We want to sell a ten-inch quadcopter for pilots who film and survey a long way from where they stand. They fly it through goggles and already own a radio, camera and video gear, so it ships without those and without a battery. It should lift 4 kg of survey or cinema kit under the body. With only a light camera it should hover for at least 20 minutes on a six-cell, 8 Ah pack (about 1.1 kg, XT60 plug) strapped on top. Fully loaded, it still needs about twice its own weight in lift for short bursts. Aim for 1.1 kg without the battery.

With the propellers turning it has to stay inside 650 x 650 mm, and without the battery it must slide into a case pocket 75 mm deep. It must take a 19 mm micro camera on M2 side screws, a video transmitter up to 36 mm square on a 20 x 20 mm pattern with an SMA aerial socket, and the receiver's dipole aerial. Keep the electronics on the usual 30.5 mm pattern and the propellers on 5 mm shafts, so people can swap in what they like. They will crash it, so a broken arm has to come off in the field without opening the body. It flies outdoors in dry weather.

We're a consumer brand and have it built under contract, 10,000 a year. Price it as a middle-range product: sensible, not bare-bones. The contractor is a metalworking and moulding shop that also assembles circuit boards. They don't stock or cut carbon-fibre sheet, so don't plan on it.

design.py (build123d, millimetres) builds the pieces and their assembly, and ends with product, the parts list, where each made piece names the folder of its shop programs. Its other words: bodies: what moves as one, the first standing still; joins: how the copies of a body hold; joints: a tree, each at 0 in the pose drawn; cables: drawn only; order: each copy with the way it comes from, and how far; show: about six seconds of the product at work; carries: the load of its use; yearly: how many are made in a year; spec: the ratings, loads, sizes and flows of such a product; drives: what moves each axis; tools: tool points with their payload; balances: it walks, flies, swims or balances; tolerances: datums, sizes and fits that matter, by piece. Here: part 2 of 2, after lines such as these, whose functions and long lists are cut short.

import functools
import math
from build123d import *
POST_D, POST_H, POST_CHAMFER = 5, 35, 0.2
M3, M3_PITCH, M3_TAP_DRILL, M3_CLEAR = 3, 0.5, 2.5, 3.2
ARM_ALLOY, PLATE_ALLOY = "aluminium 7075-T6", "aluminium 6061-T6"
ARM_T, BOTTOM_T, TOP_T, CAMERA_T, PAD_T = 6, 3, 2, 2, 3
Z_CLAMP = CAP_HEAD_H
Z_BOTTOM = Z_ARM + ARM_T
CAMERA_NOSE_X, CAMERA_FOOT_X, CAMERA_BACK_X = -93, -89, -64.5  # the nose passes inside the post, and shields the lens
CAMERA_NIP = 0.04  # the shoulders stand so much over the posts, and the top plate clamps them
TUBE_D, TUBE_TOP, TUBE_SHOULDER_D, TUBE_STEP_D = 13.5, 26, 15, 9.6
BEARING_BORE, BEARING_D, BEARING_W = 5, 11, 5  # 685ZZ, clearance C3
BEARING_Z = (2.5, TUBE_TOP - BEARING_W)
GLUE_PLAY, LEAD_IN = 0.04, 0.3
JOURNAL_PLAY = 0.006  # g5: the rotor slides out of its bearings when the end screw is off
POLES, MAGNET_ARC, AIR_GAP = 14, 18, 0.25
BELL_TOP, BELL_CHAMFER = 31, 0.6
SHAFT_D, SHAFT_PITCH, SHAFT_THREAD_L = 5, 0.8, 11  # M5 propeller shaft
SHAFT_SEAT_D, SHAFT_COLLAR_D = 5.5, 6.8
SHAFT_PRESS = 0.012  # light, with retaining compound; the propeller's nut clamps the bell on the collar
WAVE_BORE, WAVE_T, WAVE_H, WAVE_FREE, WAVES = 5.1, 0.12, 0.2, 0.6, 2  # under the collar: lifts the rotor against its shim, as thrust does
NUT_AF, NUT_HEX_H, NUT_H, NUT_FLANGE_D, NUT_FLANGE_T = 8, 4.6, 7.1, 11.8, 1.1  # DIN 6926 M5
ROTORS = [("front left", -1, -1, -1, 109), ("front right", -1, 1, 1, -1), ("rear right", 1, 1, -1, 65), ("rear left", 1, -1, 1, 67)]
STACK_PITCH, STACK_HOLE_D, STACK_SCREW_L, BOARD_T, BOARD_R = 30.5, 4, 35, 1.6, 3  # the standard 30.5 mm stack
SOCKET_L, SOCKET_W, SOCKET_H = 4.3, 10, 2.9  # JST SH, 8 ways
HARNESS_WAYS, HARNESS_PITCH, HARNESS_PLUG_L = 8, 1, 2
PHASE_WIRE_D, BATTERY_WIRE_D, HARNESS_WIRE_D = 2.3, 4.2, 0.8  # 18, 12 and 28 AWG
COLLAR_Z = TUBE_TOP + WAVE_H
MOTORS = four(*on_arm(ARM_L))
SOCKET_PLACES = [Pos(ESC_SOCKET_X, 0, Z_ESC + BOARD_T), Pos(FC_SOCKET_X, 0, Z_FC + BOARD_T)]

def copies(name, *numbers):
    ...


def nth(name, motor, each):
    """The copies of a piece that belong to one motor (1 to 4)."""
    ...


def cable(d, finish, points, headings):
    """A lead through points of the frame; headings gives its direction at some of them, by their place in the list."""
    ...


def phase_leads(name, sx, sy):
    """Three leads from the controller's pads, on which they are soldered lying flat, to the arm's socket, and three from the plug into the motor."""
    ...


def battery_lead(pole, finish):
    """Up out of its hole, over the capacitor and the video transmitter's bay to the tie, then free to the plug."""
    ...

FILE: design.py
def harness_wire(way, finish):
    y = (way - (HARNESS_WAYS - 1) / 2) * HARNESS_PITCH
    low, high = (place.position + Vector(1 - HARNESS_PLUG_L, y, SOCKET_H / 2) for place in SOCKET_PLACES)
    return cable(HARNESS_WIRE_D, finish, [low, low + (-5, 0, 0), (low.X - 11, y, (low.Z + high.Z) / 2), (low.X - 5, y, high.Z), high],
                 {0: (-1, 0, 0), -1: (1, 0, 0)})


def made(folder, material, finish, **more):
    return {"folder": folder, "material": material, "finish": finish, **more}


def bought(name, material, finish, grams, **more):
    return {"bought": name, "material": material, "finish": finish, "grams": grams, **more}


def thread(male, d, pitch, start, end):
    return {"male": male, "d": d, "pitch": pitch, "from": list(start), "to": list(end)}


def put(names, way=None, travel=20, **more):
    return {"put": names, **({"from": list(way), "travel": travel} if way else {}), **more}


ABOVE, BELOW, ALL = (0, 0, 1), (0, 0, -1), (1, 2, 3, 4)
FRAME_BLACK, BLACK_STEEL = "#1c1c1e anodised", "blackened steel"
STATOR = "wound stator 3115 for brushless outrunner motor, 12 slots, 900 KV, 60 A"
MR60, XT60, JST = "MR60 three-pole connector pair, 60 A", "XT60H battery plug, male, 60 A", "JST SH connector, 8 ways, 1 A"
TIE = "cable tie 2.5 x 100, nylon, 80 N"
DECK_NUTS, CARRIER_NUTS = nth("Press nut", 1, 8), nth("Press nut", 3, 4)
PAYLOAD_KG, BATTERY_KG, THRUST_N, FULL_RPM = 4, 1.1, 40, 14300


def motor_steps(n):
    """Shaft and bearings are pressed in wet with retaining compound for 175 C. The magnets are bonded in a spacing jig, poles alternating,
    and the rotor is balanced; then its shaft slides down through the bearings."""
    lower, upper = ([f"Bearing outer ring-{k}", f"Bearing inner ring-{k}"] for k in (2 * n - 1, 2 * n))
    return [
        {"group": f"rotor {n}", "steps": [
            put([f"Motor bell-{n}"]), put([f"Motor shaft-{n}"], BELOW, 30), put([f"Rotor flux ring-{n}"], BELOW, 30), put(nth("Magnet", n, POLES), BELOW, 30),
            put([f"Wave washer-{n}"], BELOW, 30)]},
        {"group": f"motor {n}", "steps": [
            put([f"Motor base-{n}"]), put(lower, BELOW, 10), put(upper, ABOVE, 10), put([f"Stator core-{n}", f"Stator winding-{n}"], ABOVE, 25),
            put([f"@rotor {n}"], ABOVE, 30), put([f"Shaft shim-{n}"], BELOW, 10), put([f"Shaft screw, thread lock-{n}"], BELOW, 12)]},
        put([f"@motor {n}"], ABOVE), put(nth("Motor screw, thread lock", n, 4), BELOW), put([f"Lead sleeve-{n}"], in_place="threaded")]


def board_steps(name, board_name, n):
    return {"group": name, "steps": [put([board_name]), put([f"Harness socket-{n}"], ABOVE, 10), put(nth("Grommet", n, 4), ABOVE if n == 1 else BELOW, 10)]}


product = {
    "name": "10 long-range FPV quadcopter drone",
    "yearly": 10000,
    "pieces": {
        "Bottom plate": made("bottom_plate", PLATE_ALLOY, FRAME_BLACK),
        "Clamp plate": made("clamp_plate", PLATE_ALLOY, FRAME_BLACK),
        "Top plate": made("top_plate", PLATE_ALLOY, FRAME_BLACK),
        "Arm": made("arm", ARM_ALLOY, FRAME_BLACK),
        "Camera plate": made("camera_plate", PLATE_ALLOY, FRAME_BLACK),
        "Post": made("post", "aluminium 6061-T6", "#b8281e anodised"),
        "Battery pad": made("battery_pad", "rubber EPDM", "#232323 rubber"),
        "Antenna mount": made("antenna_mount", "TPU", "black plastic"),  # 95 Shore A
        "Motor base": made("motor_base", "aluminium 7075-T6", "#b8281e anodised"),
        "Motor bell": made("motor_bell", "aluminium 7075-T6", "black anodised"),
        "Rotor flux ring": made("flux_ring", "mild steel S235", "black paint"),
        "Motor shaft": made("motor_shaft", "stainless steel 420", "stainless steel"),  # bar bought quenched and tempered
        "Propeller CW": made("propeller_cw", "PA6-GF30", "#26272b plastic"),
        "Propeller CCW": made("propeller_ccw", "PA6-GF30", "#26272b plastic"),
        "ESC board": made("esc_board", "FR4", "black"),
        "Flight controller board": made("flight_controller", "FR4", "black"),
        "Stator core": bought(STATOR, "electrical steel", "#3f7a55 paint", 39),  # a coated stack of laminations, drawn solid
        "Stator winding": bought(STATOR, "copper", "copper", 19),
        "Magnet": bought("arc magnet N52H, 15 x 5.1 x 1.2, nickel plated", "neodymium", "nickel", 0.7),
        "Bearing outer ring": {"bought": "BEARING 685"},
        "Bearing inner ring": {"bought": "BEARING 685"},
        "Shaft shim": bought("shim ring 3 x 6 x 0.5, steel, DIN 988", "steel", "steel", 0.1),
        "Wave washer": bought(f"wave spring washer {WAVE_BORE} x {SHAFT_COLLAR_D} x {WAVE_T}, for 5 mm shaft, {WAVE_FREE} mm free, 4 N", "spring steel", "bright steel", 0.02,
                              flexible=True),
        "Lead sleeve": bought("heat-shrink sleeve 8 mm, 14 long", "polyolefin", "black rubber", 0.3, flexible=True),
        "Propeller lock nut": bought("flanged nylon-insert lock nut M5, DIN 6926", "steel", BLACK_STEEL, 2,
                                     threads=[thread(False, SHAFT_D, SHAFT_PITCH, (0, 0, 0), (0, 0, NUT_HEX_H))]),
        "Press nut": {"bought": "CLINCH M3"},
        "Stack lock nut": {"bought": "ISO10511 M3"},
        "Arm screw, thread lock": {"bought": "ISO4762 M3x16", "finish": BLACK_STEEL},
        "Post screw, thread lock": {"bought": "ISO4762 M3x20", "finish": BLACK_STEEL},
        "Stack screw, thread lock": bought("socket cap screw M3 x 35, threaded to the head, 12.9", "steel", BLACK_STEEL, 2,
                                           threads=[thread(True, M3, M3_PITCH, (0, 0, 0), (0, 0, -STACK_SCREW_L))]),
        "Motor screw, thread lock": {"bought": "ISO4762 M3x10", "finish": BLACK_STEEL},
        "Plate screw, thread lock": {"bought": "ISO7380 M3x8", "finish": BLACK_STEEL},
        "Shaft screw, thread lock": {"bought": "ISO7380 M3x6", "finish": BLACK_STEEL},
        "Grommet": bought("silicone damping grommet M3 x 8 for a 4 mm hole", "silicone", "#d9b51c rubber", 0.2),
        "Thermal pad": bought("thermal gap pad 40 x 22, 3.5 mm, extra soft silicone, self-adhesive, insulating, 5 W/mK", "silicone", "#4a4d52 rubber", 9),
        "Capacitor": bought("low-ESR electrolytic capacitor 1000 uF 35 V, 12.5 x 25", "aluminium", "black plastic", 5),
        "Harness socket": bought(JST, "PA66", "white plastic", 0.2),
        "Harness plug": bought(JST, "PA66", "white plastic", 0.1),
        "Arm socket": bought(MR60, "PA66 and brass", "#f0b429 plastic", 4.5),
        "Arm plug": bought(MR60, "PA66 and brass", "#f0b429 plastic", 4),
        "Plug cap": bought(MR60, "PA66", "#5c5f66 plastic", 0.8),
        "Cable tie": bought(TIE, "pa66", "black plastic", 0.3, flexible=True),
        "Lead tie": bought(TIE, "pa66", "black plastic", 0.2, flexible=True),
        "Battery plug": bought(XT60, "PA66 and brass", "#f0b429 plastic", 4),
        "Battery plug cap": bought(XT60, "PA66", "#5c5f66 plastic", 0.7),
    },
    "bodies": {"frame": [], **{f"{name} rotor": [
        *(f"{piece}-{n}" for piece in ("Motor shaft", "Motor bell", "Rotor flux ring", "Wave washer", "Shaft shim", "Shaft screw, thread lock", "Propeller lock nut")),
        f"Propeller {'CCW' if turn > 0 else 'CW'}-{(n + 1) // 2}", *nth("Magnet", n, POLES), *nth("Bearing inner ring", n, 2)]
        for n, (name, _, _, turn, _) in zip(ALL, ROTORS)}},
    "joins": [
        ["Battery pad-1", "Top plate-1", "glue"],  # self-adhesive
        ["Thermal pad-1", "Bottom plate-1", "glue"],  # self-adhesive
        ["Capacitor-1", "ESC board-1", "solder"],
        ["Capacitor-1", "Bottom plate-1", "glue"],  # a bead of soft adhesive
        ["Lead tie-1", "Top plate-1", "tie"],
        *(["Antenna mount-1", post, "press"] for post in copies("Post", 7, 8)),
        *([nut, "Bottom plate-1", "press"] for nut in DECK_NUTS),
        *([nut, "Clamp plate-1", "press"] for nut in CARRIER_NUTS),
        ["Harness socket-1", "ESC board-1", "solder"],
        ["Harness socket-2", "Flight controller board-1", "solder"],
        *(join for n in ALL for join in [
            [f"Stator core-{n}", f"Motor base-{n}", "glue"],
            [f"Motor shaft-{n}", f"Motor bell-{n}", "press"],
            [f"Rotor flux ring-{n}", f"Motor bell-{n}", "glue"],
            [f"Cable tie-{n}", f"Arm-{n}", "tie"],
            [f"Cable tie-{n}", f"Arm socket-{n}", "tie"],
            *([outer, f"Motor base-{n}", "press"] for outer in nth("Bearing outer ring", n, 2)),
            *([magnet, f"Rotor flux ring-{n}", "glue"] for magnet in nth("Magnet", n, POLES))]),
    ],
    "joints": [{"name": f"{name} propeller", "type": "hinge", "on": "frame", "moves": f"{name} rotor", "at": [x, y, Z_BOTTOM + TUBE_TOP], "axis": [0, 0, turn]}
               for (name, _, _, turn, _), (x, y) in zip(ROTORS, MOTORS)],
    # Direct drive: 0.64 N m at 60 A, the ESC's limit; the propeller takes that at 14,300 rpm and lifts nearly 40 N.
    "drives": [{"joint": f"{row[0]} propeller", "by": [f"Stator core-{n}", f"Rotor flux ring-{n}"], "rated": 0.4, "peak": 0.64, "speed": FULL_RPM * 6}
               for n, row in zip(ALL, ROTORS)],
    # The pilot straps the battery on the pad; the strap comes loose in the box and isn't drawn. The payload's carrier bolts to the clamp
    # plate's four press nuts, on 4 mm spacers that clear the screw heads; a light load hangs in a strap through the plate's two slots.
    "tools": [{"on": "Clamp plate-1", "at": [0, 0, Z_CLAMP], "payload_kg": PAYLOAD_KG}],
    "balances": True,
    # Rails:
    #   VBAT   the pilot's six-cell pack, 22.2 V (25.2 full): XT60 plug, two 12 AWG leads, the ESC's battery pads, 1000 uF across them and
    #          480 uF of ceramics at the bridges. A laden hover takes 50 A, rated torque on all four motors 104 A, peak torque 240 A (1.8 W
    #          in each of the four shunts). There is no fuse, which would drop the aircraft: the flight controller reads the shunts and
    #          holds the sum to what the plug bears, 60 A lasting, 120 A for ten seconds and 240 A for one
    #   +10V   converter on the ESC, 0.2 A: the four gate drivers
    #   +3V3   regulator on the ESC, 0.05 A: the four commutation controllers and the current amplifier
    #   +5V    converter on the flight controller, 1.5 A, fed with VBAT through the harness, or USB, each through a diode: pads for
    #          receiver, camera, positioning and buzzer
    #   +9V    converter on the flight controller, 1 A: pads for the video transmitter
    #   +3V3   regulator on the flight controller, 0.25 A: processor, gyro, barometer, log memory, on-screen display
    # Motors 1 to 4: one ESC bridge each (38 A rated, 60 A peak), three 18 AWG leads through the arm's MR60 pair. The idle phase's voltage gives the
    # rotor's position, so there are no encoders, and there are no brakes. Harness: VBAT, ground, four throttle lines, current, ground.
    # Stop: the radio's arming switch, through the receiver's pads; pulling the XT60 isolates everything. This version is sold without
    # receiver, camera and video transmitter: the pilot fits those that match his radio and goggles, and without a receiver it doesn't arm.
    # The ESC loses 11 W in a laden hover and 28 W at rated torque. The thermal pad leads that into the deck and the arms, which lie in the
    # propellers' wash (about 1.5 K/W in all); each commutation controller reads its own temperature and cuts the power back when hot.
    "cables": [
        *(lead for name, sx, sy, _, _ in ROTORS for lead in phase_leads(name, sx, sy)),
        battery_lead(1, "#c0281e silicone"), battery_lead(-1, "black silicone"),
        *(harness_wire(way, f"{colour} plastic") for way, colour in enumerate(("black", "yellow", "white", "white", "white", "blue", "black", "red"))),
    ],
    "order": [
        put(["Bottom plate-1"]), put(DECK_NUTS, ABOVE, 10), put(copies("Arm", *ALL), BELOW),
        {"group": "clamp", "steps": [put(["Clamp plate-1"]), put(CARRIER_NUTS, ABOVE, 10)]}, put(["@clamp"], BELOW),
        # An arm draws out once its two screws are out and its stack screw is slack, all from below.
        put(copies("Arm screw, thread lock", *ALL), BELOW), put(copies("Stack screw, thread lock", *ALL), BELOW, 40),
        put(copies("Post", *range(1, 9)), ABOVE), put(copies("Post screw, thread lock", *ALL), BELOW, 25), put(copies("Plate screw, thread lock", *ALL), BELOW),
        *(step for n in ALL for step in motor_steps(n)),
        # Before the ESC goes in, the battery leads are soldered through it and clipped flush, and the motor leads laid flat on their pads,
        # where a USB plug passes over them.
        put(["Thermal pad-1"], ABOVE, 40), board_steps("ESC", "ESC board-1", 1), put(["@ESC"], ABOVE, 40), put(["Capacitor-1"], ABOVE, 40),
        board_steps("flight controller", "Flight controller board-1", 2), put(["@flight controller"], ABOVE, 30),
        put(copies("Stack lock nut", *ALL), ABOVE), put(copies("Harness plug", 1, 2), (-1, 0, 0), 6),
        *(put([f"Arm socket-{n}", f"Arm plug-{n}", *nth("Plug cap", n, 2)], ABOVE) for n in ALL), put(copies("Cable tie", *ALL), in_place="tied"),
        put(["Antenna mount-1"], ABOVE, 40), put(["Battery plug-1", "Battery plug cap-1"], (1, 0, 0)),
        put(copies("Camera plate", 1, 2), ABOVE, 40), put(["Top plate-1"], ABOVE), put(copies("Plate screw, thread lock", *range(5, 13)), ABOVE),
        put(["Lead tie-1"], in_place="tied"), put(["Battery pad-1"], ABOVE, 10),
        # The propellers are balanced before they go on.
        put(copies("Propeller CW", 1, 2) + copies("Propeller CCW", 1, 2), ABOVE), put(copies("Propeller lock nut", *ALL), ABOVE, 12),
    ],
    "show": [
        {"move": {f"{row[0]} propeller": 360 * t for row, t in zip(ROTORS, turns)}, "seconds": 1.5, "steady": True}
        for turns in ((1, 1, 1, 1), (4, 4, 4, 4), (6, 6, 8, 8), (10, 8, 12, 10))],
    "tolerances": {
        "Motor base": {"features": [{"at": [0, 0, z + BEARING_W / 2], "size": "js5"} for z in BEARING_Z]
                       + [{"at": [(TUBE_STEP_D + BEARING_D) / 4, 0, z], "place": 0.02} for z in (BEARING_Z[0] + BEARING_W, BEARING_Z[1])]},
        "Motor shaft": {"features": [{"at": [(BEARING_BORE - JOURNAL_PLAY) / 2, 0, BEARING_Z[1]], "size": "js5"},
                                     {"at": [(SHAFT_SEAT_D + SHAFT_PRESS) / 2, 0, BELL_TOP], "size": "js5"},
                                     {"at": [(M3 + BEARING_BORE - LEAD_IN) / 4, 0, BEARING_Z[0]], "place": 0.02},
                                     {"at": [(BEARING_BORE + SHAFT_COLLAR_D) / 4, 0, COLLAR_Z], "place": 0.02}]},
        "Post": {"features": [{"at": [(M3 + POST_D) / 4, 0, z], "place": 0.02} for z in (0, POST_H)]},
        "Camera plate": {"features": [{"at": [CAMERA_BACK_X - 2, y, CAMERA_T / 2], "place": 0.04} for y in (0, POST_H + CAMERA_NIP)]},
        "Motor bell": {"features": [{"at": [0, 0, BELL_TOP], "size": "H6"}]},
    },
    "carries": [{"on": ["Battery pad-1"], "newtons": round(9.81 * BATTERY_KG)}, {"on": ["Clamp plate-1"], "newtons": round(9.81 * PAYLOAD_KG)}],
    "spec": {"grams": 1100, "volts": 22.2, "use": "outdoor", "rpm": FULL_RPM,
             "loads": [{"on": f"Motor base-{n}", "newtons": THRUST_N, "way": list(ABOVE)} for n in ALL]},
}
